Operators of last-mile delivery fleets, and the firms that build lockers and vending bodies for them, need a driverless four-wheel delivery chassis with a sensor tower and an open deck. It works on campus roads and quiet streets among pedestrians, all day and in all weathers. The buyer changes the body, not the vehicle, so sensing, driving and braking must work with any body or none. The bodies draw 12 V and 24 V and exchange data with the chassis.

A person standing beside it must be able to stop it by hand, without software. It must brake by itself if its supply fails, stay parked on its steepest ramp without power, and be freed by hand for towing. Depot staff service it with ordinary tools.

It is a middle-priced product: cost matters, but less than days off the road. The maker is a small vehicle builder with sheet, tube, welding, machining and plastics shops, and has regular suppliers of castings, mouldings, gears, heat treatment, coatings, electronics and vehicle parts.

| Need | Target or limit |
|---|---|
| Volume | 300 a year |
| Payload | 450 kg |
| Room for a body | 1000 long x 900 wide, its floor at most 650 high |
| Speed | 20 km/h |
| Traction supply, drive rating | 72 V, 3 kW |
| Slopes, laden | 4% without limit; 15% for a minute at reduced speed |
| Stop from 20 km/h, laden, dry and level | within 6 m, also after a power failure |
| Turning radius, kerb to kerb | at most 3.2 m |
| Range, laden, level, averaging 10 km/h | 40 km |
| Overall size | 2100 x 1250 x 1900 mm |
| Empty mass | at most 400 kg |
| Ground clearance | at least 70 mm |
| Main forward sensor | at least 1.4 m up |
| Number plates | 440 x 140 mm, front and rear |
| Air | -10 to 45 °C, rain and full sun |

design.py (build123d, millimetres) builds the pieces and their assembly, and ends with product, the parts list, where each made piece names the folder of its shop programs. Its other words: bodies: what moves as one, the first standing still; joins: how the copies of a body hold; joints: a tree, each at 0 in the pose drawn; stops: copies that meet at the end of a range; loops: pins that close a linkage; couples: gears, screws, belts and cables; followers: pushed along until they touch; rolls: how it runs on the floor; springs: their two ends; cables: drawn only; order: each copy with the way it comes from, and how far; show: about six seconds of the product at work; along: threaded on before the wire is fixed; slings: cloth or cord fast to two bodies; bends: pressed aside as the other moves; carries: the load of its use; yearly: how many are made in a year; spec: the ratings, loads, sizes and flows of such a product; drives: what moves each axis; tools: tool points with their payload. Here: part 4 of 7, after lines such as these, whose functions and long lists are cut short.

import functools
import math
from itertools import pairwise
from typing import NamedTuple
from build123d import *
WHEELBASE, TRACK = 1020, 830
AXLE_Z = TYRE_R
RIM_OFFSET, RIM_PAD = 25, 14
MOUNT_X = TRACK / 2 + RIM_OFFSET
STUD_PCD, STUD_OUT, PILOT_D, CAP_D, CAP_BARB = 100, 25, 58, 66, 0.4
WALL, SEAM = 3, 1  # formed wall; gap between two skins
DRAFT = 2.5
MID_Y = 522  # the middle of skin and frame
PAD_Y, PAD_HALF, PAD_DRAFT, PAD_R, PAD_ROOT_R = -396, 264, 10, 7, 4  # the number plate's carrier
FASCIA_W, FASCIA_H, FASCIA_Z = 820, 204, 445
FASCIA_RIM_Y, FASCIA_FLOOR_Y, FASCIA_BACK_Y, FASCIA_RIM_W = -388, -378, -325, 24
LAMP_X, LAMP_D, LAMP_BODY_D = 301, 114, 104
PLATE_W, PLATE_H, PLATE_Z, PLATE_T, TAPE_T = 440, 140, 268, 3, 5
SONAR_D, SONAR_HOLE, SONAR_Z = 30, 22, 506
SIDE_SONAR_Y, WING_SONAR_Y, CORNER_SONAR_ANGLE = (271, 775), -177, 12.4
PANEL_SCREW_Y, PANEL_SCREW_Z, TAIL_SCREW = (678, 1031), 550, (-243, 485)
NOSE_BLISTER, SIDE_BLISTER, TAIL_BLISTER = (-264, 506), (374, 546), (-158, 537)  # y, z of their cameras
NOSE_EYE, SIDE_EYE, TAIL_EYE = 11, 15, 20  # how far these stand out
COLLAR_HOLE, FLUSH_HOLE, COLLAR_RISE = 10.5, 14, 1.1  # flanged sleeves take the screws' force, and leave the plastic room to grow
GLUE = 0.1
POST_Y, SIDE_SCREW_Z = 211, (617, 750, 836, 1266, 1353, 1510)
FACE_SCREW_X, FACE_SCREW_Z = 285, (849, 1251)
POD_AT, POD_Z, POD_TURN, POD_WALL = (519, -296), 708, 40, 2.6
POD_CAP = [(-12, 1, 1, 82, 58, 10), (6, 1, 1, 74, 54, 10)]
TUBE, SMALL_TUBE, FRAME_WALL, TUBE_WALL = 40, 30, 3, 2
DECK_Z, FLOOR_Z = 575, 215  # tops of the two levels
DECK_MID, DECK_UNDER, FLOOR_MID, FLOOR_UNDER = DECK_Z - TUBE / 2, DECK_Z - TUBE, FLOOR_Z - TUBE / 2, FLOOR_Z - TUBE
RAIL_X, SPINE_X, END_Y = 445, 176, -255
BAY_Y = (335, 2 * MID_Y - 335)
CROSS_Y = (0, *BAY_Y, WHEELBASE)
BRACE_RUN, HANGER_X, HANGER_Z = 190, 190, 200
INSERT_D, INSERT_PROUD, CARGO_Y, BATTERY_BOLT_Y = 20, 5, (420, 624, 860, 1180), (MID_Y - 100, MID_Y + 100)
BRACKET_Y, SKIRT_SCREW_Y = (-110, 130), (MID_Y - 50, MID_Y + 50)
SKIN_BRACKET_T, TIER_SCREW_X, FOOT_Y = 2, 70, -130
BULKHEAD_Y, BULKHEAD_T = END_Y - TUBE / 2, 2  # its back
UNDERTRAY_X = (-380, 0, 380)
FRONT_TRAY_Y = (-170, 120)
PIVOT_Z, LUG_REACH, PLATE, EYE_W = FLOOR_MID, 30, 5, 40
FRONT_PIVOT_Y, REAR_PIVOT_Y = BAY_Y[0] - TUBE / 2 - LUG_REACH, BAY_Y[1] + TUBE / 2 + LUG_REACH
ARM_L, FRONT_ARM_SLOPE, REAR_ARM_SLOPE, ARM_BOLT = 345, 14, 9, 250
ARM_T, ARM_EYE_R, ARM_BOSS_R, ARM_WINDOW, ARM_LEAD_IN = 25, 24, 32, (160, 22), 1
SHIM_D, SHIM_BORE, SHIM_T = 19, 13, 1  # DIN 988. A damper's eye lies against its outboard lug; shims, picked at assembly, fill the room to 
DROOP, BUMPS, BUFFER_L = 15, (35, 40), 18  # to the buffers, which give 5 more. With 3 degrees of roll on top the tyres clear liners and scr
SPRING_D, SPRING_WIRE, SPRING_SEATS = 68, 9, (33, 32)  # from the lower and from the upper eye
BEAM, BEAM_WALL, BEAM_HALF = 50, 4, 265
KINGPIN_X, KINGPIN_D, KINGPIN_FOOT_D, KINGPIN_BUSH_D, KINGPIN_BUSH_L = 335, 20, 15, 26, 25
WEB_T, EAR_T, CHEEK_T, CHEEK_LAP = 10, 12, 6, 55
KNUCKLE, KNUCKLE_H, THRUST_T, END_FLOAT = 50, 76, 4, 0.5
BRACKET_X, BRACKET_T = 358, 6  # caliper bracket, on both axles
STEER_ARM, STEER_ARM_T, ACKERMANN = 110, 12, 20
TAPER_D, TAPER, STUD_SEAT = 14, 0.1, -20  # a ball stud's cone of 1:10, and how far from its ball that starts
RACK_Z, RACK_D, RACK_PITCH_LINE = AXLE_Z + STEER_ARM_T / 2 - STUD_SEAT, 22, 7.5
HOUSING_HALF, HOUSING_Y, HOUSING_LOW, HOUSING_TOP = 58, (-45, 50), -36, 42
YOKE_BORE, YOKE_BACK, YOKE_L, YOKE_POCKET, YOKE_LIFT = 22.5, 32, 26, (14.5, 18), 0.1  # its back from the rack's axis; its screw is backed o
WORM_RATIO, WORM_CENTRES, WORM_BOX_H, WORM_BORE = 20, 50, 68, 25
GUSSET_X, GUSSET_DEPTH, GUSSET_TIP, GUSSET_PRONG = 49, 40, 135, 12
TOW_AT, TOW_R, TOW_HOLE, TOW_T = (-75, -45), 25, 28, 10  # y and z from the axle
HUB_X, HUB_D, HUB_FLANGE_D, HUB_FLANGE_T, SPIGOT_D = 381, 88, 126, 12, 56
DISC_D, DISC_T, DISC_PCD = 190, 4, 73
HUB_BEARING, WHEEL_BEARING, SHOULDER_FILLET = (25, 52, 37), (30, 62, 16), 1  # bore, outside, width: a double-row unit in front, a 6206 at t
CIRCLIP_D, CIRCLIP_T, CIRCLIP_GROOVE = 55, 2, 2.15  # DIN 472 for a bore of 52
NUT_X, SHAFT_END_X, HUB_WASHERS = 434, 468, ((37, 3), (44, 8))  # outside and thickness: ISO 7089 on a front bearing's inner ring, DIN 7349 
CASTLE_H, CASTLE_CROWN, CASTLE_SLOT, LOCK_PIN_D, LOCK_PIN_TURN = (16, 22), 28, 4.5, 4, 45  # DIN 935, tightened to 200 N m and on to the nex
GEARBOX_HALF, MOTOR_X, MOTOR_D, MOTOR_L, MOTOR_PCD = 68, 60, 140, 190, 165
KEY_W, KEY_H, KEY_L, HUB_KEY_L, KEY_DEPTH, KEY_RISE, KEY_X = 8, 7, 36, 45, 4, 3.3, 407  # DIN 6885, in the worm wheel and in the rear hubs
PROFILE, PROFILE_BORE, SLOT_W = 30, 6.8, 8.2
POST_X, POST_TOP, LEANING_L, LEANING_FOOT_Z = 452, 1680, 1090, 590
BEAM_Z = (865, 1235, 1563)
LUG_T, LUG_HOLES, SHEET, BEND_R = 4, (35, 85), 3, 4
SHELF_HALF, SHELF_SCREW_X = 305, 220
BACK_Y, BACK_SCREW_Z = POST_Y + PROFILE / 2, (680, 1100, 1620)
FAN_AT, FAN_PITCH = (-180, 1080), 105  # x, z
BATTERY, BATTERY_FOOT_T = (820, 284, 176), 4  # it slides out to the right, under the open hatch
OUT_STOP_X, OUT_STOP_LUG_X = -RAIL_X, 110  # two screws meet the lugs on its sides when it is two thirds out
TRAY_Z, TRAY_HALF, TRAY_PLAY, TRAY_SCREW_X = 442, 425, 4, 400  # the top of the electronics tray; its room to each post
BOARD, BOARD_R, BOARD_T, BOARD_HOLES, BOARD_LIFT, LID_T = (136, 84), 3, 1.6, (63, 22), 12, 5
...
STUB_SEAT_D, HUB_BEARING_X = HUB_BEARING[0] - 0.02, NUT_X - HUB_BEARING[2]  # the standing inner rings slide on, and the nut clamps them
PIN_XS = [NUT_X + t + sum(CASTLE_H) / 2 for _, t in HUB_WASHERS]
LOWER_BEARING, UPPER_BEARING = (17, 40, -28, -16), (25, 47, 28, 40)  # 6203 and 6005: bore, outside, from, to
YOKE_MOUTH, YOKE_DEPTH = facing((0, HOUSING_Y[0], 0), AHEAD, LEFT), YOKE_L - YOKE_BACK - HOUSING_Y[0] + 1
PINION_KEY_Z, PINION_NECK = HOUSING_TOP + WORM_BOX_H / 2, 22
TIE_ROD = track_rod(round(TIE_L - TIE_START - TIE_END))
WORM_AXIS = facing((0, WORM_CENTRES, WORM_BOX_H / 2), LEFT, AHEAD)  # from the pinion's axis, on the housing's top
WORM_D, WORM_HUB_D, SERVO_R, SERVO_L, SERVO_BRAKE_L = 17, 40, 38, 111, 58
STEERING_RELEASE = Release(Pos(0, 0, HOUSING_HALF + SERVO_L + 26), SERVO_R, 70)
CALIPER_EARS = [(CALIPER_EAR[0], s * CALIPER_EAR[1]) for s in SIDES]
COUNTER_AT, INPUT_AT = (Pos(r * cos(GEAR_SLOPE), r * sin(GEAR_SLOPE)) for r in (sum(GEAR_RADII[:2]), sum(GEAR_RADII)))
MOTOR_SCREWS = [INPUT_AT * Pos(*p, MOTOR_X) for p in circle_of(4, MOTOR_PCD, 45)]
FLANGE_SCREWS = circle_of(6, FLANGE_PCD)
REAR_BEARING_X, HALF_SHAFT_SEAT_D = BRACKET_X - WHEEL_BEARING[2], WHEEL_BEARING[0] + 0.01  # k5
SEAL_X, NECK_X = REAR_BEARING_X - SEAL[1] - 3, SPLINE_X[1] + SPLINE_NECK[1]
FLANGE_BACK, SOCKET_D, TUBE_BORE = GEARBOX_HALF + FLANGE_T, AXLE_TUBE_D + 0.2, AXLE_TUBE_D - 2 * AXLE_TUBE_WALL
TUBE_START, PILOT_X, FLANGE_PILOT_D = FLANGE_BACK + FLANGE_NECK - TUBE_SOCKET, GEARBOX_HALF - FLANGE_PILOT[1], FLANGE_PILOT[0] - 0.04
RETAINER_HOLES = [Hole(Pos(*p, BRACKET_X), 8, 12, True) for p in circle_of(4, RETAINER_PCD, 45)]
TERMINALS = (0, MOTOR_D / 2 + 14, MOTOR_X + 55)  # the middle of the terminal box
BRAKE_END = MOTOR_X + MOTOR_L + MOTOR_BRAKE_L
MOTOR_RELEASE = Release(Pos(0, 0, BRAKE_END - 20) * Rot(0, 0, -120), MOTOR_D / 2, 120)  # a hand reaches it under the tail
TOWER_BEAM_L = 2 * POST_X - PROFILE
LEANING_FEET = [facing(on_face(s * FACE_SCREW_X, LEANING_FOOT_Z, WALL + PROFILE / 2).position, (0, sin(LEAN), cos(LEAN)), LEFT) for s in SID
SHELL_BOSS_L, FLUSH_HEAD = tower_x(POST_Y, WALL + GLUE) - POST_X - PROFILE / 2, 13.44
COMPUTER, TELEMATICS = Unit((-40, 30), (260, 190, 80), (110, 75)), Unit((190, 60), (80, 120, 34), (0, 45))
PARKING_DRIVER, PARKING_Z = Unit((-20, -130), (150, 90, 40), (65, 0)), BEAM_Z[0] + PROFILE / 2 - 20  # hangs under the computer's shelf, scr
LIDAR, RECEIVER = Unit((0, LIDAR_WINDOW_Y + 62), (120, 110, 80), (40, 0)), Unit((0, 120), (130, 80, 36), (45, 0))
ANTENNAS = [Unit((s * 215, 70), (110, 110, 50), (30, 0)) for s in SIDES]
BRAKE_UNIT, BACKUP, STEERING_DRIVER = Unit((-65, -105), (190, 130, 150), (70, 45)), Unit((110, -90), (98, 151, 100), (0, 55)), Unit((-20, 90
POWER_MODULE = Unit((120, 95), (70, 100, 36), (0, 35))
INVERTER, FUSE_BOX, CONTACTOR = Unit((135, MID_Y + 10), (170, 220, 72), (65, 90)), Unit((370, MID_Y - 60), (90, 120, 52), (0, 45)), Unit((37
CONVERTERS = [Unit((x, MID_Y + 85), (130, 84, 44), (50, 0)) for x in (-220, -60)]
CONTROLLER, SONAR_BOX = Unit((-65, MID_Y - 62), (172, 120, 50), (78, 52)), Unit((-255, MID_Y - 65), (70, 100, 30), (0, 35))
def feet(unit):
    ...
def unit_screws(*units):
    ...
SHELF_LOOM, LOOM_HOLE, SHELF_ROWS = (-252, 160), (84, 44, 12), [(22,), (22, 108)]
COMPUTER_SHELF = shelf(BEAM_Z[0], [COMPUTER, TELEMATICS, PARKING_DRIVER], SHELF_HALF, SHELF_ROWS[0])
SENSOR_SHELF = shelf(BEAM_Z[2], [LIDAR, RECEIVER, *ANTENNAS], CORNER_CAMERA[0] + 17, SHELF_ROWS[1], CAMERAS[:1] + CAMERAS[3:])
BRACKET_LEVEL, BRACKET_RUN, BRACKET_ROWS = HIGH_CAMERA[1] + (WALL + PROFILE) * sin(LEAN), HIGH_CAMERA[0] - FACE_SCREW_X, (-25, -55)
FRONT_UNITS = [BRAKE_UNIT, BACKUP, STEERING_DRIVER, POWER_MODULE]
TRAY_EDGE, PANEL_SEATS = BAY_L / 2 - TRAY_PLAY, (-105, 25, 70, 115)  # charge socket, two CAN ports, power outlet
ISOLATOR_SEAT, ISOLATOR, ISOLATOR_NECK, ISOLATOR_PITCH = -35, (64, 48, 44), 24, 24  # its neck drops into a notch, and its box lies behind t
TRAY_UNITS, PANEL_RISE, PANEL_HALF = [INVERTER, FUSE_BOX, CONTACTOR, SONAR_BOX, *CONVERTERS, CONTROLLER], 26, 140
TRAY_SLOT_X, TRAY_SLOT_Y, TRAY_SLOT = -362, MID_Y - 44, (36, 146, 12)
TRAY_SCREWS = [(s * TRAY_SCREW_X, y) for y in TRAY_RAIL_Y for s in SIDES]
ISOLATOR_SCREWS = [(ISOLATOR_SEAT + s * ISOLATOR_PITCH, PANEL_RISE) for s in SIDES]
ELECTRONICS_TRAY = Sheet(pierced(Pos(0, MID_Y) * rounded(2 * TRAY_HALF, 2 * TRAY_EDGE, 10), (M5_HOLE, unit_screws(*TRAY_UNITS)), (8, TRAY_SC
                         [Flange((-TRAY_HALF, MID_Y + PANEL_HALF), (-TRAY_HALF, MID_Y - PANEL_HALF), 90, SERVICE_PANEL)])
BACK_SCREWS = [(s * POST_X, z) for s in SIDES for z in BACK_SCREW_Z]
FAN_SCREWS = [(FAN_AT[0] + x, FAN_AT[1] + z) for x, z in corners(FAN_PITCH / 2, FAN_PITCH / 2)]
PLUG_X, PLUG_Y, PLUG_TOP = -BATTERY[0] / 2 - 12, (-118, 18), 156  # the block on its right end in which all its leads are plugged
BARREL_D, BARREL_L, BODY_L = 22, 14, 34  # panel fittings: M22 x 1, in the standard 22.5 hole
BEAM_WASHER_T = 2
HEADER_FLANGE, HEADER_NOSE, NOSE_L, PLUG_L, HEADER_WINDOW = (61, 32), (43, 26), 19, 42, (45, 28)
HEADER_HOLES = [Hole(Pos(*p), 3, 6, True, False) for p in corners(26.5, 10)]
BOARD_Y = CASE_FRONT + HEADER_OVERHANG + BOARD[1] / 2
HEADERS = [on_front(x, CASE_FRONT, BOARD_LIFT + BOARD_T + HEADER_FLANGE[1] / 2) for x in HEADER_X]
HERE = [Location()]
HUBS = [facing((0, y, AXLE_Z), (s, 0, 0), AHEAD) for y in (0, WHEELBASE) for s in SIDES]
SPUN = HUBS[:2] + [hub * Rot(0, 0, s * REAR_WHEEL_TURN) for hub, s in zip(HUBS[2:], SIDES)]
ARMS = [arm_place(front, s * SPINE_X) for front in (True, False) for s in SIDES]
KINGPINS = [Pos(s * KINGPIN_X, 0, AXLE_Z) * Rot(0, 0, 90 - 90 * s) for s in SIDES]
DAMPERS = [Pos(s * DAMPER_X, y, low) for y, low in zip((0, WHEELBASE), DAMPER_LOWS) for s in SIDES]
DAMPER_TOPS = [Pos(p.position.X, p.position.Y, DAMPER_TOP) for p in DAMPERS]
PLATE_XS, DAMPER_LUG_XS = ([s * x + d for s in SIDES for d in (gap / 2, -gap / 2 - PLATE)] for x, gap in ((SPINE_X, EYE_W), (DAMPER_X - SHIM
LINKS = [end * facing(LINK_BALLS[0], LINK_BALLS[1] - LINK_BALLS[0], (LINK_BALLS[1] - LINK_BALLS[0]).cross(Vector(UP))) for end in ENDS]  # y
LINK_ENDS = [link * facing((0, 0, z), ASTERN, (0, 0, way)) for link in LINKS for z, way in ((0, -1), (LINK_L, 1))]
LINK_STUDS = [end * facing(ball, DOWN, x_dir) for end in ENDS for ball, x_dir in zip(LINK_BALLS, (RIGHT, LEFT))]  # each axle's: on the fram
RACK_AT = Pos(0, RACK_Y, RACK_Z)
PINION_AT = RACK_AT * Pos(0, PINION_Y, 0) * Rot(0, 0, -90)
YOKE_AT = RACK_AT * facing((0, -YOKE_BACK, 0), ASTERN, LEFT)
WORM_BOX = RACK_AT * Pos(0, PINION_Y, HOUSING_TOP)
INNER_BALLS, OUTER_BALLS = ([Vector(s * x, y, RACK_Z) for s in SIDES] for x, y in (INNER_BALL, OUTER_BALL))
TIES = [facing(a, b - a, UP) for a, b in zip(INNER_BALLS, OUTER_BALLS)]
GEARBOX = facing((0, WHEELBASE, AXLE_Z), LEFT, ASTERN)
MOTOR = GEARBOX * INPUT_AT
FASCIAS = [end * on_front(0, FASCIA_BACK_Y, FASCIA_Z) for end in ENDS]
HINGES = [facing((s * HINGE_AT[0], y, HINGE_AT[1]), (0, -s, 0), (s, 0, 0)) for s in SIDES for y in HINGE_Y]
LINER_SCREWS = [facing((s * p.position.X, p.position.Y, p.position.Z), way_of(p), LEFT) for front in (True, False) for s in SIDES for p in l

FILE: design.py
SHELVES = [(spec, Pos(0, 0, z + PROFILE / 2)) for spec, z in ((COMPUTER_SHELF, BEAM_Z[0]), (SENSOR_SHELF, BEAM_Z[2]))]
TRAY_AT, FRONT_TRAY_AT = Pos(0, 0, TRAY_Z - SHEET), Pos(0, 0, DECK_Z)
SERVICE_AT = TRAY_AT * flange_place(ELECTRONICS_TRAY, ELECTRONICS_TRAY.flanges[0])
ISOLATOR_AT, *SERVICE_SEATS = (SERVICE_AT * facing((u, PANEL_RISE, 0), DOWN, LEFT) for u in (ISOLATOR_SEAT, *PANEL_SEATS))
CASE_AT = Pos(*CONTROLLER.at, TRAY_Z)
BOARD_AT, LID_AT, HEADERS_AT = CASE_AT * Pos(0, BOARD_Y, BOARD_LIFT), CASE_AT * Pos(0, 0, CONTROLLER.size[2]), [CASE_AT * header for header in HEADERS]
EARTH_SEAT = facing((SPINE_X - TUBE / 2 - EARTH_BOSS_L, EARTH_Y, DECK_MID), RIGHT, ASTERN)
STOP_SEATS = [*TOWER_STOPS, FASCIAS[1] * FASCIA_MIDDLE]
CATCHES = [on_skirt(s, y, CATCH_Z, WALL + GLUE) for s in SIDES for y in CATCH_Y]
BATTERY_AT = Pos(0, MID_Y, FLOOR_Z + INSERT_PROUD)
FLIP = Rot(180, 0, 0)


def at_z(places, *heights):
    return [place * Pos(0, 0, z) for place in places for z in heights]


def across(places, *lengths):
    """On the cross axis of each arm, so far along it."""
    return [place * facing((0, 0, s), LEFT) for place in places for s in lengths]


def standing(tray, *units):
    return [tray * Pos(*unit.at, SHEET) for unit in units]


def from_below(tray, *units):
    return [tray * facing((*p, 0), DOWN) for p in unit_screws(*units)]


def behind_bulkhead(points, ends=ENDS):
    return [end * facing((x, BULKHEAD_Y, z), ASTERN) for end in ends for x, z in points]


def rod_nuts(places, start, spec):
    return [place * end for place in places for end in (Pos(0, 0, start) * FLIP, Pos(0, 0, start + spec.length))]


LINK_START = (LINK_L - LATERAL_ROD.length) / 2
BALL_STUDS = [Pos(p) for p in OUTER_BALLS] + LINK_STUDS
INBOARD, OUTBOARD = -1, 1  # the side of a pair of plates on which the bolt's head lies
AXLE_PINS = [pin for k in range(4) for pin in (*((p, OUTBOARD, 0) for p in across([ARMS[k]], ARM_L, ARM_BOLT)), (DAMPERS[k], INBOARD, SHIM_T))]
FRAME_PINS = [(p, INBOARD, shim) for k in range(4) for p, shim in ((ARMS[k], 0), (DAMPER_TOPS[k], SHIM_T))]


def pin_ends(pins, end):
    """end: 1 for the heads, -1 for the nuts. A shim lies on the head's side."""
    ways = [(pin.position, Vector(math.copysign(1, pin.position.X) * side * end, 0, 0), shim if end > 0 else 0) for pin, side, shim in pins]
    return [facing(middle + way * (EYE_W / 2 + shim + PLATE), way) for middle, way, shim in ways]


# Each slot nut lies on a profile's face, with x along its slot
SIDE_NUTS = [facing((s * (POST_X + PROFILE / 2), POST_Y, z), (s, 0, 0), UP) for s in SIDES for z in SIDE_SCREW_Z]
FACE_NUTS = [p * Pos(0, 0, -WALL) * Rot(0, 0, 90) for p in FACE_SCREWS]
LUG_NUTS = [post * facing((-s * PROFILE / 2, 0, z), (-s, 0, 0), UP) for posts in ([Pos(s * POST_X, POST_Y, DECK_Z) for s in SIDES], LEANING_FEET) for post, s in zip(posts, SIDES) for z in LUG_HOLES]
BEAM_NUTS = [at * facing((s * SHELF_SCREW_X, POST_Y, 0), UP, LEFT) for _, at in SHELVES for s in SIDES]
FLANGE_NUTS = [at * flange_place(spec, spec.flanges[0]) * facing((s * FACE_SCREW_X, y, SHEET), DOWN, ASTERN) for (spec, at), rows in zip(SHELVES, SHELF_ROWS) for s in SIDES for y in rows]
POST_BACKS = [on_face(s * FACE_SCREW_X, BRACKET_LEVEL, WALL + PROFILE) for s in SIDES]
FLANGE_NUTS += [post * facing((0, y, 0), DOWN, ASTERN) for post in POST_BACKS for y in BRACKET_ROWS]
BACK_NUTS = [facing((x, BACK_Y, z), ASTERN, UP) for x, z in BACK_SCREWS]
BEAM_ENDS = [facing((s * (POST_X + PROFILE / 2), POST_Y, z), (s, 0, 0)) for s in SIDES for z in BEAM_Z]
SIDE_EYES = at_z(NOSE_BLISTERS, NOSE_EYE) + at_z([on_side(s, *SIDE_BLISTER) for s in SIDES], SIDE_EYE) + at_z([TO_TAIL * p for p in TAIL_BLISTERS], TAIL_EYE)
UNDERTRAY_NUTS = [facing((x, y, FLOOR_UNDER), DOWN) for y in BAY_Y for x in UNDERTRAY_X]
TRAY_NUTS, OUT_STOP_NUTS = ([Pos(*p, TRAY_RAIL_TOP) for p in points] for points in (TRAY_SCREWS, [(OUT_STOP_X, y) for y in TRAY_RAIL_Y]))
FRONT_TRAY_NUTS = [Pos(s * SPINE_X, y, DECK_Z) for s in SIDES for y in FRONT_TRAY_Y]
WING_NUTS, SLIDE_NUTS = ([facing((s * RAIL_X, y, DECK_UNDER), DOWN) for s in SIDES] for y in BRACKET_Y)
SKIRT_NUTS = [facing((s * RAIL_X, y, FLOOR_UNDER), DOWN) for s in SIDES for y in SKIRT_SCREW_Y]
FOOT_NUTS, TIER_NUTS = ([Pos(s * x, y, DECK_Z) for s in SIDES] for x, y in ((RAIL_X, FOOT_Y), (TIER_SCREW_X, END_Y)))
PANEL_SCREWS = [on_side(s, y, PANEL_SCREW_Z) for s in SIDES for y in PANEL_SCREW_Y] + [TO_TAIL * p for p in TAIL_SCREWS]
CARRIER_SEATS = [end * p for end in ENDS for p in CARRIER_HOLES]
INSERT_TOPS = [Pos(s * RAIL_X, y, z) for ys, z in ((CARGO_Y, DECK_Z), (BATTERY_BOLT_Y, FLOOR_Z)) for s in SIDES for y in ys]

AT = {
    # frame
    "Deck rail": [along_y(s * RAIL_X, RAIL_START, DECK_MID) for s in SIDES],
    "Spine rail": [along_y(s * SPINE_X, RAIL_START, DECK_MID) for s in SIDES],
    "End member": [end * along_x(-END_L / 2, END_Y, DECK_MID) * Rot(0, 0, 180 * k) for k, end in enumerate(ENDS)],
    "Middle member": [along_x(-MIDDLE_MEMBER.length / 2, y, DECK_MID) for y in CROSS_Y],
    "Outer member": [along_x(x + TUBE / 2, y, DECK_MID) for y in CROSS_Y for x in (SPINE_X, -RAIL_X)],
    "Floor member": [along_x(-END_L / 2, y, FLOOR_MID) for y in BAY_Y],
    "Sill": [along_y(s * RAIL_X, BAY_START, FLOOR_MID) for s in SIDES],
    "Runner": [along_y(s * SPINE_X, BAY_START, FLOOR_MID) for s in SIDES],
    "Bay post": [end * Pos(s * x, BAY_Y[0], FLOOR_Z) for end in ENDS for x in (SPINE_X, RAIL_X) for s in SIDES],
    "Tray rail": [along_x(-END_L / 2, y, TRAY_RAIL_TOP - TUBE / 2) for y in TRAY_RAIL_Y],
    "Brace": [end * facing((s * SPINE_X, BAY_Y[0] - TUBE / 2, DECK_UNDER - BRACE_RUN), (0, -1, 1), (0, -1, -1)) * Rot(0, 0, 180) for end in ENDS for s in SIDES],
    "Hanger": [end * Pos(s * HANGER_X, BULKHEAD_Y + SMALL_TUBE / 2, HANGER_Z) * Rot(0, 0, 180) for end in ENDS for s in SIDES],
    "Tail hanger": [TO_TAIL * Pos(s * RAIL_X, TAIL_SCREW[0], DECK_UNDER - TAIL_HANGER.length) for s in SIDES],
    "Cargo insert": at_z(INSERT_TOPS, -TUBE),
    "Crown boss": [p * Pos(0, 0, -WALL - CROWN_BOSS.length) for k, p in enumerate(LINER_SCREWS) if k % 3 < 2],
    "Front leg boss": [p * Pos(0, 0, -WALL - FRONT_LEG_BOSS.length) * Rot(0, 0, -90) for p in LINER_SCREWS[2:6:3]],
    "Rear leg boss": at_z(LINER_SCREWS[8::3], -WALL - REAR_LEG_BOSS.length),
    "Panel boss": [on_side(s, y, PANEL_SCREW_Z) * Pos(0, 0, -WALL - PANEL_BOSS.length) for s in SIDES for y in PANEL_SCREW_Y],
    "Tail boss": [TO_TAIL * p * Pos(0, 0, -WALL - TAIL_BOSS.length) * Rot(0, 0, 180) for p in TAIL_SCREWS],
    "Carrier post": at_z(CARRIER_SEATS, -WALL - CARRIER_POST.length),
    "Earth boss": at_z([EARTH_SEAT], -EARTH_BOSS_L),
    "Lug": [facing((x, y, DECK_UNDER), LEFT, AHEAD) for y in (0, WHEELBASE) for x in DAMPER_LUG_XS] + [facing((x, y, PIVOT_Z), LEFT, x_dir) for y, x_dir in ((FRONT_PIVOT_Y + LUG_REACH, UP), (REAR_PIVOT_Y - LUG_REACH, DOWN)) for x in PLATE_XS],
    "Link lug": at_z(LINK_STUDS, STUD_SEAT - STEER_ARM_T),
    "Bulkhead": [end * on_front(0, BULKHEAD_Y, 0) for end in ENDS],
    "Post lug": [along_x(x, POST_Y, DECK_Z) for x in (POST_X - PROFILE / 2 - LUG_T, PROFILE / 2 - POST_X)],
    "Leaning lug": [along_x(x, 0, 0) for x in (FACE_SCREW_X - PROFILE / 2 - LUG_T, PROFILE / 2 - FACE_SCREW_X)],
    "Tube plug": [facing((s * END_L / 2, y, z), (s, 0, 0), UP) for ys, z in (((END_Y, 2 * MID_Y - END_Y), DECK_MID), (BAY_Y, FLOOR_MID), (TRAY_RAIL_Y, TRAY_RAIL_TOP - TUBE / 2)) for y in ys for s in SIDES],
    "Hanger plug": [end * Pos(s * HANGER_X, BULKHEAD_Y + SMALL_TUBE / 2, HANGER_Z) * FLIP for end in ENDS for s in SIDES],
    "Undertray": [Pos(0, MID_Y, FLOOR_UNDER - UNDERTRAY.t)],
    "Rivet nut": UNDERTRAY_NUTS + TRAY_NUTS + FRONT_TRAY_NUTS + WING_NUTS + SLIDE_NUTS + SKIRT_NUTS + OUT_STOP_NUTS + FOOT_NUTS + TIER_NUTS,
    "Undertray screw": at_z(UNDERTRAY_NUTS, UNDERTRAY.t),
    # suspension
    "Radius arm": [arm * facing((-ARM_T / 2, 0, 0), LEFT, UP) for arm in ARMS],
    "Bush rubber": across(ARMS, 0),
    "Bush sleeve": across(ARMS, 0),
    "Axle bush": across(ARMS, ARM_BOLT, ARM_L),
    "Lateral rod": at_z(LINKS, LINK_START),
    "Front axle plate": [along_x(x, 0, AXLE_Z) for x in PLATE_XS],
    "Rear axle plate": [along_x(x, WHEELBASE, AXLE_Z) for x in PLATE_XS],
    "Front damper lug": [along_x(x, 0, AXLE_Z + BEAM / 2) for x in DAMPER_LUG_XS],
    "Rear damper lug": [along_x(x, WHEELBASE, AXLE_Z) for x in DAMPER_LUG_XS],
    "Axle bolt": pin_ends(AXLE_PINS, 1),
    "Axle nut": pin_ends(AXLE_PINS, -1),
    "Pivot bolt": pin_ends(FRAME_PINS, 1),
    "Pivot nut": pin_ends(FRAME_PINS, -1),
    "Damper shim": at_z(pin_ends([(p, INBOARD, SHIM_T) for p in DAMPERS + DAMPER_TOPS], 1), -PLATE - SHIM_T),
    "Front damper tube": DAMPERS[:2],
    "Front damper rod": DAMPERS[:2],
    "Front damper buffer": at_z(DAMPERS[:2], DAMPER_TUBE + BUMPS[0]),
    "Front damper spring": at_z(DAMPERS[:2], SPRING_SEATS[0]),
    "Rear damper tube": DAMPERS[2:],
    "Rear damper rod": DAMPERS[2:],
    "Rear damper buffer": at_z(DAMPERS[2:], DAMPER_TUBE + BUMPS[1]),
    "Rear damper spring": at_z(DAMPERS[2:], SPRING_SEATS[0]),
    # front axle and steering
    "Axle beam": [along_x(-BEAM_HALF, 0, AXLE_Z)],
    "Yoke web": [along_x(x, 0, AXLE_Z) for x in (BEAM_HALF, -BEAM_HALF - WEB_T)],
    "Upper ear": at_z(KINGPINS, EAR_OVER),
    "Lower ear": at_z(KINGPINS, KINGPIN_LOW),
    "Yoke cheek": [kingpin * on_front(0, y, 0) for kingpin in KINGPINS for y in (-BEAM / 2, BEAM / 2 + CHEEK_T)],
    "Steering shelf": [Pos(0, 0, AXLE_Z + SHELF_UNDER)],
    "Shelf gusset": [along_x(s * GUSSET_X - BRACKET_T / 2, 0, AXLE_Z) for s in SIDES],
    "Tow eye": [along_x(-TOW_T / 2, 0, AXLE_Z)],
    "Knuckle": KINGPINS,
    "Left steering arm": [Pos(KINGPIN_X, 0, AXLE_Z - STEER_ARM_T / 2)],
    "Right steering arm": [Pos(-KINGPIN_X, 0, AXLE_Z - STEER_ARM_T / 2)],
    "Front bracket": at_z(HUBS[:2], BRACKET_X),
    "Stub axle": HUBS[:2],
    "Kingpin": KINGPINS,
    "Kingpin nut": [p * Pos(0, 0, KINGPIN_LOW) * FLIP for p in KINGPINS],
    "Kingpin bush": [p * turn * Pos(0, 0, KNUCKLE_H / 2 - KINGPIN_BUSH_L) for p in KINGPINS for turn in (Location(), FLIP)],
    "Thrust bearing": at_z(KINGPINS, KNUCKLE_H / 2),
    "Grease nipple": [facing(point_of(p * GREASE_HOLE[0].place), (-s, 0, 0), AHEAD) for p, s in zip(KINGPINS, SIDES)],
    "Steering housing": [RACK_AT],
    "Housing screw": [RACK_AT * facing((*p, HOUSING_LOW - BRACKET_T), DOWN) for p in HOUSING_SCREWS],
    "Core plug": at_z([PINION_AT], HOUSING_LOW + 0.5),
    "Rack": [along_x(-RACK_HALF, RACK_Y, RACK_Z)],
    "Rack bush": [RACK_AT * facing((s * HOUSING_HALF, 0, 0), (s, 0, 0), ASTERN) for s in SIDES],
    "Rack yoke": [YOKE_AT],
    "Yoke spring": at_z([YOKE_AT], -YOKE_LIFT),
    "Yoke screw": [YOKE_AT * Pos(0, 0, -YOKE_LIFT) * FLIP],
    "Yoke nut": [RACK_AT * YOKE_MOUTH],
    "Bellows": [RACK_AT * facing((0, 0, 0), (s, 0, 0)) for s in SIDES],
    "Pinion": [PINION_AT],
    "Pinion key": [PINION_AT * facing((WORM_BORE / 2 - KEY_DEPTH, 0, PINION_KEY_Z), LEFT, UP)],
    "Lower bearing inner": at_z([PINION_AT], LOWER_BEARING[2]),
    "Lower bearing outer": at_z([PINION_AT], LOWER_BEARING[2]),
    "Upper bearing inner": at_z([PINION_AT], UPPER_BEARING[2]),
    "Upper bearing outer": at_z([PINION_AT], UPPER_BEARING[2]),
    "Worm case": [WORM_BOX],
    "Worm wheel": at_z([PINION_AT], HOUSING_TOP),
    "Steering stator": [WORM_BOX * WORM_AXIS],
    "Steering rotor": [WORM_BOX * WORM_AXIS],
    "Steering brake": [WORM_BOX * WORM_AXIS],
    "Steering release": [WORM_BOX * WORM_AXIS * STEERING_RELEASE.place],
    "Angle sensor": at_z([WORM_BOX], WORM_BOX_H),
    "Worm screw": [WORM_BOX * Pos(*p, WORM_BOX_H) for p in WORM_SCREWS],
    "Inner socket": [facing(p, (s, 0, 0)) for p, s in zip(INNER_BALLS, SIDES)],
    "Inner ball": TIES,
    "Tie rod": at_z(TIES, TIE_START),

    "Jam nut": rod_nuts(TIES, TIE_START, TIE_ROD) + rod_nuts(LINKS, LINK_START, LATERAL_ROD),
    "Rod end": [facing(p, UP, way_of(tie)) for p, tie in zip(OUTER_BALLS, TIES)] + LINK_ENDS,
    "Ball stud": BALL_STUDS,
    "Stud nut": [stud * Pos(0, 0, STUD_SEAT - STEER_ARM_T) * FLIP for stud in BALL_STUDS],
    # rear drive
    "Gearbox case": [GEARBOX],
    "Differential": [GEARBOX],
    "Side gear": SPUN[2:],
    "Countershaft": [GEARBOX * COUNTER_AT],
    "Input pinion": [MOTOR],
    "Drive stator": [MOTOR],
    "Drive rotor": [MOTOR],
    "Motor brake": [MOTOR],
    "Motor release": [MOTOR * MOTOR_RELEASE.place],
    "Drive encoder": [MOTOR],
    "Motor screw": at_z([GEARBOX * p for p in MOTOR_SCREWS], 10),
    "Axle flange": HUBS[2:],
    "Flange screw": [hub * Pos(*p, FLANGE_BACK) for hub in HUBS[2:] for p in FLANGE_SCREWS],
    "Axle tube": at_z(HUBS[2:], TUBE_START),
    "Bearing housing": HUBS[2:],
    "Lip seal": at_z(HUBS[2:], SEAL_X),
    "Half shaft": SPUN[2:],
    "Rear bracket": at_z(HUBS[2:], BRACKET_X),
    "Retainer screw": [hub * h.place * Pos(0, 0, BRACKET_T) for hub in HUBS[2:] for h in RETAINER_HOLES],
    "Hub spacer": at_z(HUBS[2:], BRACKET_X),
    "Hub key": [hub * facing((WHEEL_BEARING[0] / 2 - KEY_DEPTH, 0, KEY_X), LEFT, UP) for hub in SPUN[2:]],
    # hubs, brakes and wheels
    "Front hub": SPUN[:2],
    "Rear hub": SPUN[2:],
    "Wheel bearing inner": at_z(HUBS[2:], REAR_BEARING_X),
    "Wheel bearing outer": at_z(HUBS[2:], REAR_BEARING_X),
    "Hub bearing inner": at_z(HUBS[:2], HUB_BEARING_X),
    "Hub bearing outer": at_z(HUBS[:2], HUB_BEARING_X),
    "Circlip": at_z(HUBS[:2], HUB_BEARING_X - CIRCLIP_T),
    "Hub washer": at_z(SPUN[:2], NUT_X),
    "Thick washer": at_z(SPUN[2:], NUT_X),
    "Hub nut": [hub * Rot(0, 0, LOCK_PIN_TURN) * Pos(0, 0, NUT_X + HUB_WASHERS[k // 2][1]) for k, hub in enumerate(SPUN)],
    "Lock pin": [hub * Rot(0, 0, LOCK_PIN_TURN) * facing((0, 0, PIN_XS[k // 2]), LEFT, UP) for k, hub in enumerate(SPUN)],
    "Brake disc": at_z(SPUN, HUB_X),
    "Disc screw": [hub * facing((*p, HUB_X), DOWN) for hub in SPUN for p in circle_of(4, DISC_PCD, 45)],
    "Front caliper": HUBS[:2],
    "Rear caliper": HUBS[2:],
    "Front piston": HUBS[:2],
    "Rear piston": HUBS[2:],
    "Caliper screw": [hub * facing((*p, BRACKET_X), DOWN) for hub in HUBS for p in CALIPER_EARS],
    "Wheel stud": [hub * Pos(*p, MOUNT_X) for hub in SPUN for p in circle_of(4, STUD_PCD)],
    "Wheel nut": [hub * Pos(*p, MOUNT_X + RIM_PAD) for hub in SPUN for p in circle_of(4, STUD_PCD)],
    "Rim": at_z(SPUN, MOUNT_X),
    "Tyre": at_z(SPUN, MOUNT_X),
    "Centre cap": at_z(SPUN, MOUNT_X),
    # battery bay
    "Battery tray": [Pos(0, MID_Y, FLOOR_Z)],
    "Glide strip": [Pos(0, y, FLOOR_Z + BATTERY_TRAY.t) for y in BATTERY_BOLT_Y],
    "Battery": [BATTERY_AT],
    "Battery bolt": at_z(INSERT_TOPS[8:], INSERT_PROUD + BATTERY_FOOT_T),
    "Out-stop screw": OUT_STOP_NUTS,
    "Electronics tray": [TRAY_AT],
    "Tray screw": at_z(TRAY_NUTS, SHEET),
    "Inverter": standing(TRAY_AT, INVERTER),
    "Fuse box": standing(TRAY_AT, FUSE_BOX),
    "Contactor": standing(TRAY_AT, CONTACTOR),
    "Sonar box": standing(TRAY_AT, SONAR_BOX),
    "Converter 12 V": standing(TRAY_AT, CONVERTERS[0]),
    "Converter 24 V": standing(TRAY_AT, CONVERTERS[1]),
    "Unit screw": from_below(TRAY_AT, *TRAY_UNITS),
    "Controller case": standing(TRAY_AT, CONTROLLER),
    "Controller board": [BOARD_AT],
    "Board screw": [BOARD_AT * Pos(*p, BOARD_T) for p in corners(*BOARD_HOLES)],
    "Lamp header": HEADERS_AT[:1],
    "Signal header": HEADERS_AT[1:],
    "Header screw": [header * hole.place * Pos(0, 0, SHEET) for header in HEADERS_AT for hole in HEADER_HOLES],
    "Lamp plug": HEADERS_AT[:1],
    "Signal plug": HEADERS_AT[1:],
    "Controller lid": [LID_AT],
    "Lid screw": [LID_AT * Pos(*p, LID_T) for p in feet(CONTROLLER)],
    "Tray trim": [TRAY_AT * Pos(TRAY_SLOT_X, TRAY_SLOT_Y)],
    "Earth lug": [EARTH_SEAT * Rot(0, 0, 90 * k) * Pos(0, 0, k * RING_T) for k in range(3)],
    "Earth screw": at_z([EARTH_SEAT], 3 * RING_T),
    "Charge socket": SERVICE_SEATS[:1],
    "Isolator": [ISOLATOR_AT],
    "Isolator screw": [SERVICE_AT * facing((*p, 0), DOWN) for p in ISOLATOR_SCREWS],
    "CAN port": SERVICE_SEATS[1:3],
    "Power outlet": SERVICE_SEATS[3:],
    "Panel nut": [p * FLIP * Pos(0, 0, WALL) for p in SERVICE_SEATS + BUTTONS[0] + BUTTONS[1] + STOP_SEATS],
    # tower
    "Front tray": [FRONT_TRAY_AT],
    "Front tray screw": at_z(FRONT_TRAY_NUTS, SHEET),
    "Brake unit": standing(FRONT_TRAY_AT, BRAKE_UNIT),
    "Backup battery": standing(FRONT_TRAY_AT, BACKUP),
    "Steering driver": standing(FRONT_TRAY_AT, STEERING_DRIVER),
    "Power module": standing(FRONT_TRAY_AT, POWER_MODULE),
    "Front unit screw": from_below(FRONT_TRAY_AT, *FRONT_UNITS),
    "Tower post": [Pos(s * POST_X, POST_Y, DECK_Z) for s in SIDES],
    "Leaning post": LEANING_FEET,
    "Tower beam": [along_x(-TOWER_BEAM_L / 2, POST_Y, z) for z in BEAM_Z],
    "Beam washer": BEAM_ENDS,
    "Beam screw": at_z(BEAM_ENDS, BEAM_WASHER_T),
    "Slot nut": SIDE_NUTS + FACE_NUTS + LUG_NUTS + FLANGE_NUTS + BACK_NUTS,
    "Beam nut": BEAM_NUTS,
    "Lug screw": at_z(LUG_NUTS, LUG_T),
    "Computer shelf": [SHELVES[0][1]],
    "Sensor shelf": [SHELVES[1][1]],
    "Camera bracket": [POST_BACKS[0] * Pos(0, 0, -SHEET), POST_BACKS[1] * Rot(0, 180, 0)],
    "Loom trim": [at * Pos(*SHELF_LOOM) for _, at in SHELVES],
    "Shelf screw": at_z(BEAM_NUTS + FLANGE_NUTS, SHEET),
    "Computer": standing(SHELVES[0][1], COMPUTER),
    "Telematics box": standing(SHELVES[0][1], TELEMATICS),
    "Parking driver": [SHELVES[0][1] * Pos(*PARKING_DRIVER.at) * FLIP],
    "Computer screw": from_below(SHELVES[0][1], COMPUTER, TELEMATICS) + at_z([SHELVES[0][1] * Pos(*p) for p in unit_screws(PARKING_DRIVER)], SHEET),
    "Lidar": standing(SHELVES[1][1], LIDAR),
    "Receiver": standing(SHELVES[1][1], RECEIVER),
    "Antenna": standing(SHELVES[1][1], *ANTENNAS),
    "Sensor screw": from_below(SHELVES[1][1], LIDAR, RECEIVER, *ANTENNAS),
    "Lowest tier": HERE,
    "Middle tier": HERE,
    "Top tier": HERE,
    "Tier bracket": [facing((0, END_Y, DECK_Z), UP, RIGHT)],
    "Foot bracket": [nut * Rot(0, 0, -s * (90 + DRAFT)) for nut, s in zip(FOOT_NUTS, SIDES)],
    "Foot sleeve": at_z(FOOT_NUTS, SKIN_BRACKET_T),
    "Foot screw": at_z(TIER_NUTS, SKIN_BRACKET_T) + at_z(FOOT_NUTS, SKIN_BRACKET_T + COLLAR_RISE),
    "Lower seam strip": HERE,
    "Upper seam strip": HERE,
    "Shell boss": [p * Rot(0, 0, 90 * math.copysign(1, p.position.X)) * Rot(0, 0, 180) for p in SIDE_NUTS],
    "Flush screw": at_z(SIDE_NUTS, SHELL_BOSS_L),
    "Face sleeve": FACE_SCREWS,
    "Face screw": at_z(FACE_SCREWS, COLLAR_RISE),
    "Hole cap": SIDE_SCREWS,
    "Screw cap": FACE_SCREWS,
    "Tower back": [on_front(0, BACK_Y + WALL, 0)],
    "Back sleeve": at_z(BACK_NUTS, WALL),
    "Back screw": at_z(BACK_NUTS, WALL + COLLAR_RISE),
    "Fan": [on_front(FAN_AT[0], BACK_Y, FAN_AT[1])],
    "Fan screw": [facing((x, BACK_Y + WALL, z), ASTERN) for x, z in FAN_SCREWS],
    "Display": [DISPLAY_SEAT],
    "Stop button": STOP_SEATS,
    "Start button": BUTTONS[0],
    "Call button": BUTTONS[1],
    "Centre blister": CAMERAS[:1],
    "Left high blister": CAMERAS[1:2],
    "Right high blister": CAMERAS[2:3],
    "Left corner blister": CAMERAS[3:4],
    "Right corner blister": CAMERAS[4:],
    "Camera": CAMERAS,
    "Camera screw": [camera * hole.place * Pos(0, 0, SHEET) for camera in CAMERAS for hole in CAMERA_HOLES],
    "Camera seal": CAMERAS,
    "Lidar frame": [LIDAR_PLACE],
    "Lidar window": at_z([LIDAR_PLACE], -WINDOW_DEPTH - WINDOW_T - GLUE),
    "Left pod": POD_PLACES[:1],
    "Right pod": POD_PLACES[1:],
    "Pod radar": at_z(POD_PLACES, POD_CAP[1][0] - POD_WALL - GLUE),
    # lower skin
    "Nose": HERE,
    "Tail": [TO_TAIL],
    "Left side panel": HERE,
    "Right side panel": HERE,
    "Hatch": list(ENDS),
    "Hatch rib": [on_skirt(s, MID_Y, HATCH_RIB_Z, WALL + GLUE) * Rot(90, 0, 0) * Pos(0, 0, -HATCH_RIB.t / 2) for s in SIDES],
    "Hinge leaf": HINGES,
    "Hinge neck": HINGES,
    "Hatch catch": CATCHES,
    "Catch plunger": CATCHES,
    "Hatch striker": CATCHES,
    "Wing bracket": [facing((s * RAIL_X, BRACKET_Y[0], DECK_UNDER - SKIN_BRACKET_T), UP, (0, -s, 0)) * Rot(0, 0, -s * DRAFT) for s in SIDES],
    "Slide bracket": [facing((s * RAIL_X, BRACKET_Y[1], DECK_UNDER - SKIN_BRACKET_T), UP, (0, -s, 0)) for s in SIDES],
    "Skirt bracket": [facing((s * RAIL_X, MID_Y, FLOOR_UNDER - SKIN_BRACKET_T), UP, (0, -s, 0)) for s in SIDES],
    "Bracket sleeve": at_z(SLIDE_NUTS, SKIN_BRACKET_T),
    "Bracket screw": at_z(WING_NUTS + SKIRT_NUTS, SKIN_BRACKET_T) + at_z(SLIDE_NUTS, SKIN_BRACKET_T + COLLAR_RISE),
    "Skin sleeve": CARRIER_SEATS,
    "Panel sleeve": PANEL_SCREWS,
    "Skin screw": at_z(PANEL_SCREWS + CARRIER_SEATS, COLLAR_RISE),
    "Front left liner": HERE,
    "Front right liner": HERE,
    "Rear left liner": HERE,
    "Rear right liner": HERE,
    "Liner sleeve": LINER_SCREWS,
    "Liner screw": at_z(LINER_SCREWS, COLLAR_RISE),
    "Fascia": FASCIAS[:1],
    "Tail fascia": FASCIAS[1:],
    "Fascia stud": [end * on_front(x, BULKHEAD_Y - BULKHEAD_T, z) for end in ENDS for x, z in FASCIA_STUDS],
    "Headlamp": [on_front(s * LAMP_X, FASCIA_FLOOR_Y, FASCIA_Z) for s in SIDES],
    "Tail lamp": [TO_TAIL * on_front(-s * LAMP_X, FASCIA_FLOOR_Y, FASCIA_Z) for s in SIDES],
    "Radar": [on_front(0, BULKHEAD_Y - BULKHEAD_T, FASCIA_Z)],
    "Horn": [TO_TAIL * on_front(0, BULKHEAD_Y - BULKHEAD_T, FASCIA_Z)],
    "Fail-safe valve": [on_front(0, BULKHEAD_Y - BULKHEAD_T, VALVE_Z)],
    "Bulkhead screw": behind_bulkhead(FASCIA_STUDS + RADAR_SCREWS + LAMP_SCREWS) + behind_bulkhead(VALVE_SCREWS, HERE),
    "Grommet": [end * on_front(s * GROMMET_AT[0], BULKHEAD_Y, GROMMET_AT[1]) for end in ENDS for s in SIDES],
    "Plate tape": [end * on_front(0, PAD_Y, PLATE_Z + s * 57) for end in ENDS for s in SIDES],
    "Number plate": [end * on_front(0, PAD_Y - TAPE_T, PLATE_Z) for end in ENDS],
    "Sonar": NOSE_SONARS + [TO_TAIL * p for p in TAIL_SONARS] + [on_side(s, y, SONAR_Z) for s in SIDES for y in SIDE_SONAR_Y] + [f * p for f in FASCIAS for p in FASCIA_SONARS],
    "Nose blister": SIDE_EYES[:2],
    "Side blister": SIDE_EYES[2:4],
    "Tail blister": SIDE_EYES[4:],
    "Side camera": SIDE_EYES,
}


def placed(name, piece):
    return [place * piece for place in AT[name]]


# ================================================================ Cables and hoses
# Heavy leads are single cores: red plus, black minus, orange phases, green earth. The thin ones, the charge lead and the steering motor's have all their cores in one sheath.
# Each is tied to the frame every 200 and at both ends of a loose span, and ends in its unit's plug or gland; ties, glands and all plugs but the controller's aren't drawn
LOOSE, POLES, EARTH = "loose", ("red", "black"), "green"


def lead(d, colour, *way):
    """A cable through the corners of way, each rounded. A corner is a point on the frame, or (body, point); round a LOOSE one it hangs free, with slack."""
    stops = [(body, Vector(p)) for body, p in (w if isinstance(w[0], str) else ("frame", w) for w in way)]
    runs = [b - a for (_, a), (_, b) in pairwise(stops)]
    through = [(*stops[0], runs[0])]
    for k, (before, after) in enumerate(pairwise(runs)):
        body, corner = stops[k + 1]
        reach = min(4.5 * d * tan(before.get_angle(after) / 2) + 1, before.length * (0.48 if k else 0.96), after.length * (0.48 if k < len(runs) - 2 else 0.96))
        if body != LOOSE:
            through += [(body, corner - before.normalized() * reach, before), (body, corner + after.normalized() * reach, after)]
    through.append((*stops[-1], runs[-1]))
    return {"d": d, "finish": f"{colour} rubber", "through": [[body, [round(v, 2) for v in p], [round(v, 4) for v in run.normalized()]] for body, p, run in through]}


LANE_Z, POWER_Z, LOOM_Z, TRAY_RUN_Z = DECK_UNDER - 6, DECK_UNDER - 15, BEAM_Z[0] + 60, DECK_Z + 25
DROP_Y, PANEL_BACK = 70, [point_of(p, (0, 0, -BODY_L)) for p in SERVICE_SEATS]  # leads pass the front dampers above the deck, and drop behind them


def face_of(unit, way, along, z):
    """A point on a unit's side, so far along that side from its middle."""
    return (unit.at[0] + way[0] * unit.size[0] / 2 + abs(way[1]) * along, unit.at[1] + way[1] * unit.size[1] / 2 + abs(way[0]) * along, z)


def moved(point, x=None, y=None, z=None):
    return tuple(old if new is None else new for old, new in zip(point, (x, y, z)))


def lane(point, k):
    """The k-th way along the frame, over the arches, on that point's side."""
    return math.copysign(342 + 4 * k, point[0])


# The controller's leads come along x under the deck, in a row before it or in one behind it, and each ends in the back of its plug
FRONT_ROW = ("supply", "stop loop", "computer", "right headlamp", "left headlamp", "steering", "brakes", "sonar box", "precharge")
REAR_ROW = ("contactor", "tail stop", "battery", "port 1", "right tail lamp", "left tail lamp", "horn", "port 2", "inverter")
LAMP_LEADS = ("right headlamp", "right tail lamp", "supply", "left tail lamp", "left headlamp")
SIGNAL_LEADS = [name for name in FRONT_ROW + REAR_ROW if name not in LAMP_LEADS]


def via(name, *way):
    """A lead from the first corner to the controller."""
    d, k = 6 if name == "supply" else 5 if name in LAMP_LEADS else 3, (LAMP_LEADS if name in LAMP_LEADS else SIGNAL_LEADS).index(name)
    end = point_of(HEADERS_AT[0], (7 * (k - 2), 0, PLUG_L)) if name in LAMP_LEADS else point_of(HEADERS_AT[1], (5 * (k // 2 - 3), 4 * SIDES[k % 2], PLUG_L))
    row, side = (FRONT_ROW, -1) if name in FRONT_ROW else (REAR_ROW, 1)
    along, drop = CONTROLLER.at[1] + side * (56 + 6 * d + 1.2 * row.index(name)), end[1] - 28 - 6 * (k % 2)
    return lead(d, "grey", *way, moved(way[-1], y=along), (end[0], along, LANE_Z), (end[0], drop, LANE_Z), moved(end, y=drop), end)


def riser(k):
    return SHELF_LOOM[0] - 30 + 7.5 * (k % 9), SHELF_LOOM[1] - 11 + 11 * (k // 9)


def to_computer(k, d, *way):
    """From the last corner of way to the k-th place in the tower's loom, along that, and into the computer's side."""
    x, y = riser(k)
    port = face_of(COMPUTER, RIGHT, 70 - 5 * k, LOOM_Z + 6 * (k % 3))
    return lead(d, "black", *way, (x, y, way[-1][2]), (x, y, port[2]), moved(port, x=x), port)


def sonar_lead(k, place):
    back = point_of(place, (0, 0, -18))
    x, y, z = back
    side, end, run = math.copysign(1, x), math.copysign(1, y - MID_Y), lane(back, k // 2)
    inside = MID_Y + end * (MID_Y - BULKHEAD_Y)
    if abs(x) < LAMP_X:  # in a fascia: through the bulkhead
        hole = (side * GROMMET_AT[0], inside, GROMMET_AT[1])
        way = [moved(back, y=y - end * 18), moved(hole, y=inside + end * 25), moved(hole, y=inside - end * 60), moved(hole, y=inside - end * 60, z=LANE_Z), (run, inside - end * 60, LANE_Z)]
    elif abs(y - inside) > 30 and abs(x) < RAIL_X:  # in a corner: round the bulkhead's edge
        way = [(side * 414, inside + end * 15, z), (side * 414, inside - end * 30, z), (run, inside - end * 70, LANE_Z)]
    elif z > DECK_UNDER:  # beside the frame's corner: under it
        back = moved(back, z=z - 6)
        way = [(side * 470, inside - end * 9, z - 20), (side * 420, inside - end * 9, z - 24), (run, inside - end * 50, LANE_Z)]
    else:
        way = [moved(back, x=side * 465), (run, y, LANE_Z)]
    top = (SONAR_BOX.at[0] + 12 * side, SONAR_BOX.at[1] - 40 + 5 * k, TRAY_Z + SONAR_BOX.size[2])
    return lead(3, "black", back, *way, (run, top[1], LANE_Z), moved(top, z=LANE_Z), top)


def side_camera_lead(k, place):
    start, inside = (point_of(place, (0, 0, -depth)) for depth in (EYE_DEPTH, 36))
    run, under = lane(start, 8 + k // 2), moved(inside, z=min(inside[2], DECK_UNDER - 20))
    way = [inside] if under == inside else [inside, under]
    return to_computer(k, 2, start, *way, (run, inside[1], LANE_Z), (run, 185 + 3 * k, LANE_Z), (riser(k)[0] + math.copysign(30, run), 185 + 3 * k, LANE_Z))


def bulkhead_lead(point, k):
    """From a unit on a bulkhead's face, through it and into a lane."""
    y = point[1] + math.copysign(48, MID_Y - point[1])
    return [point, moved(point, y=y), moved(point, y=y, z=LANE_Z), (lane((point[0] or 1,), k), y, LANE_Z)]


def off_front_tray(start, x, z=LANE_Z):
    """From the side of a unit on the front tray, out to x, back past the damper, and down under the deck."""
    if start[1] > DROP_Y - 30:
        return [start, moved(start, x=x), moved(start, x=x, z=z)]
    return [start, moved(start, x=x), (x, DROP_Y, start[2]), (x, DROP_Y, z)]


def from_battery(y, z):
    """From its plug, in a loop that a hand reaches, and up through the tray's slot."""
    x, _, top = point_of(BATTERY_AT, (PLUG_X, 0, PLUG_TOP))
    return [(x, y, top), (x, y, TRAY_RAIL_TOP - 25), (TRAY_SLOT_X, y, TRAY_RAIL_TOP - 25), (TRAY_SLOT_X, y, z)]


def from_brake_unit(side, along, z, x):
    """Out of its front to the left, or out of its right side."""
    start = face_of(BRAKE_UNIT, AHEAD if side > 0 else RIGHT, along, z)
    return [start, moved(start, y=start[1] - 32), (x, start[1] - 32, z)] if side > 0 else [start, moved(start, x=x)]


def brake_line(k, d, port, spread, along, z, unit=None):
    """From the brake unit, or from the side of another unit, down beside the front tray, and in a loop to caliper k."""
    side = SIDES[k % 2]
    x, body = side * (252 + spread), f"{'left' if side > 0 else 'right'} knuckle" if k < 2 else "rear axle"
    first, end = [start := face_of(unit, (side, 0, 0), along, z), moved(start, x=x)] if unit else from_brake_unit(side, along, z, x), point_of(HUBS[k], port)
    if k < 2:
        drop = moved(first[-1], z=505)
        return lead(d, "black", *first, drop, (LOOSE, moved(drop, x=side * 170)), (LOOSE, moved(end, x=side * 170)), (body, end))
    return lead(d, "black", *first, (x, DROP_Y, z), (x, DROP_Y, POWER_Z), (x, REAR_PIVOT_Y + 10, POWER_Z), (x, REAR_PIVOT_Y + 10, 400), (LOOSE, moved(end, x=side * 170)), (body, end))


def over_motor(x, z, plug):
    """Loose to the rear axle, inboard of its damper, then along the motor's top to a plug."""
    return [(LOOSE, (x, 870, 260)), *(("rear axle", p) for p in ((x, 1070, z), (x, plug[1], z), moved(plug, z=z), plug))]


def to_power_module(k, start):
    """From a button's back, down the k-th place in the tower's loom, to the module's top."""
    (x, y), top, z = riser(k), (POWER_MODULE.at[0] + 10 * (k % 2), POWER_MODULE.at[1], DECK_Z + SHEET + POWER_MODULE.size[2]), TRAY_RUN_Z + 55 + 5 * (k % 2)
    return lead(3, "black", start, moved(start, x=math.copysign(400, start[0])), (x, y, start[2]), (x, y, z), (top[0], y, z), moved(top, z=z), top)


MOTOR_TERMINALS = [point_of(MOTOR, (-35, TERMINALS[1], TERMINALS[2] + dz)) for dz in (-25, -10, 5, 20)]  # three phases and earth
ENCODER_PLUG, MOTOR_BRAKE_PLUG = point_of(MOTOR, (0, 32, BRAKE_END + 12)), point_of(MOTOR, (MOTOR_D / 2 * sin(10), MOTOR_D / 2 * cos(10), BRAKE_END - 30))

STEERING_PLUGS = [point_of(WORM_BOX, (HOUSING_HALF + 40, WORM_CENTRES, WORM_BOX_H / 2 + SERVO_R)), point_of(WORM_BOX, (0, 0, WORM_BOX_H + 16))]
SHELF_TOP = BEAM_Z[2] + PROFILE / 2 + SHEET
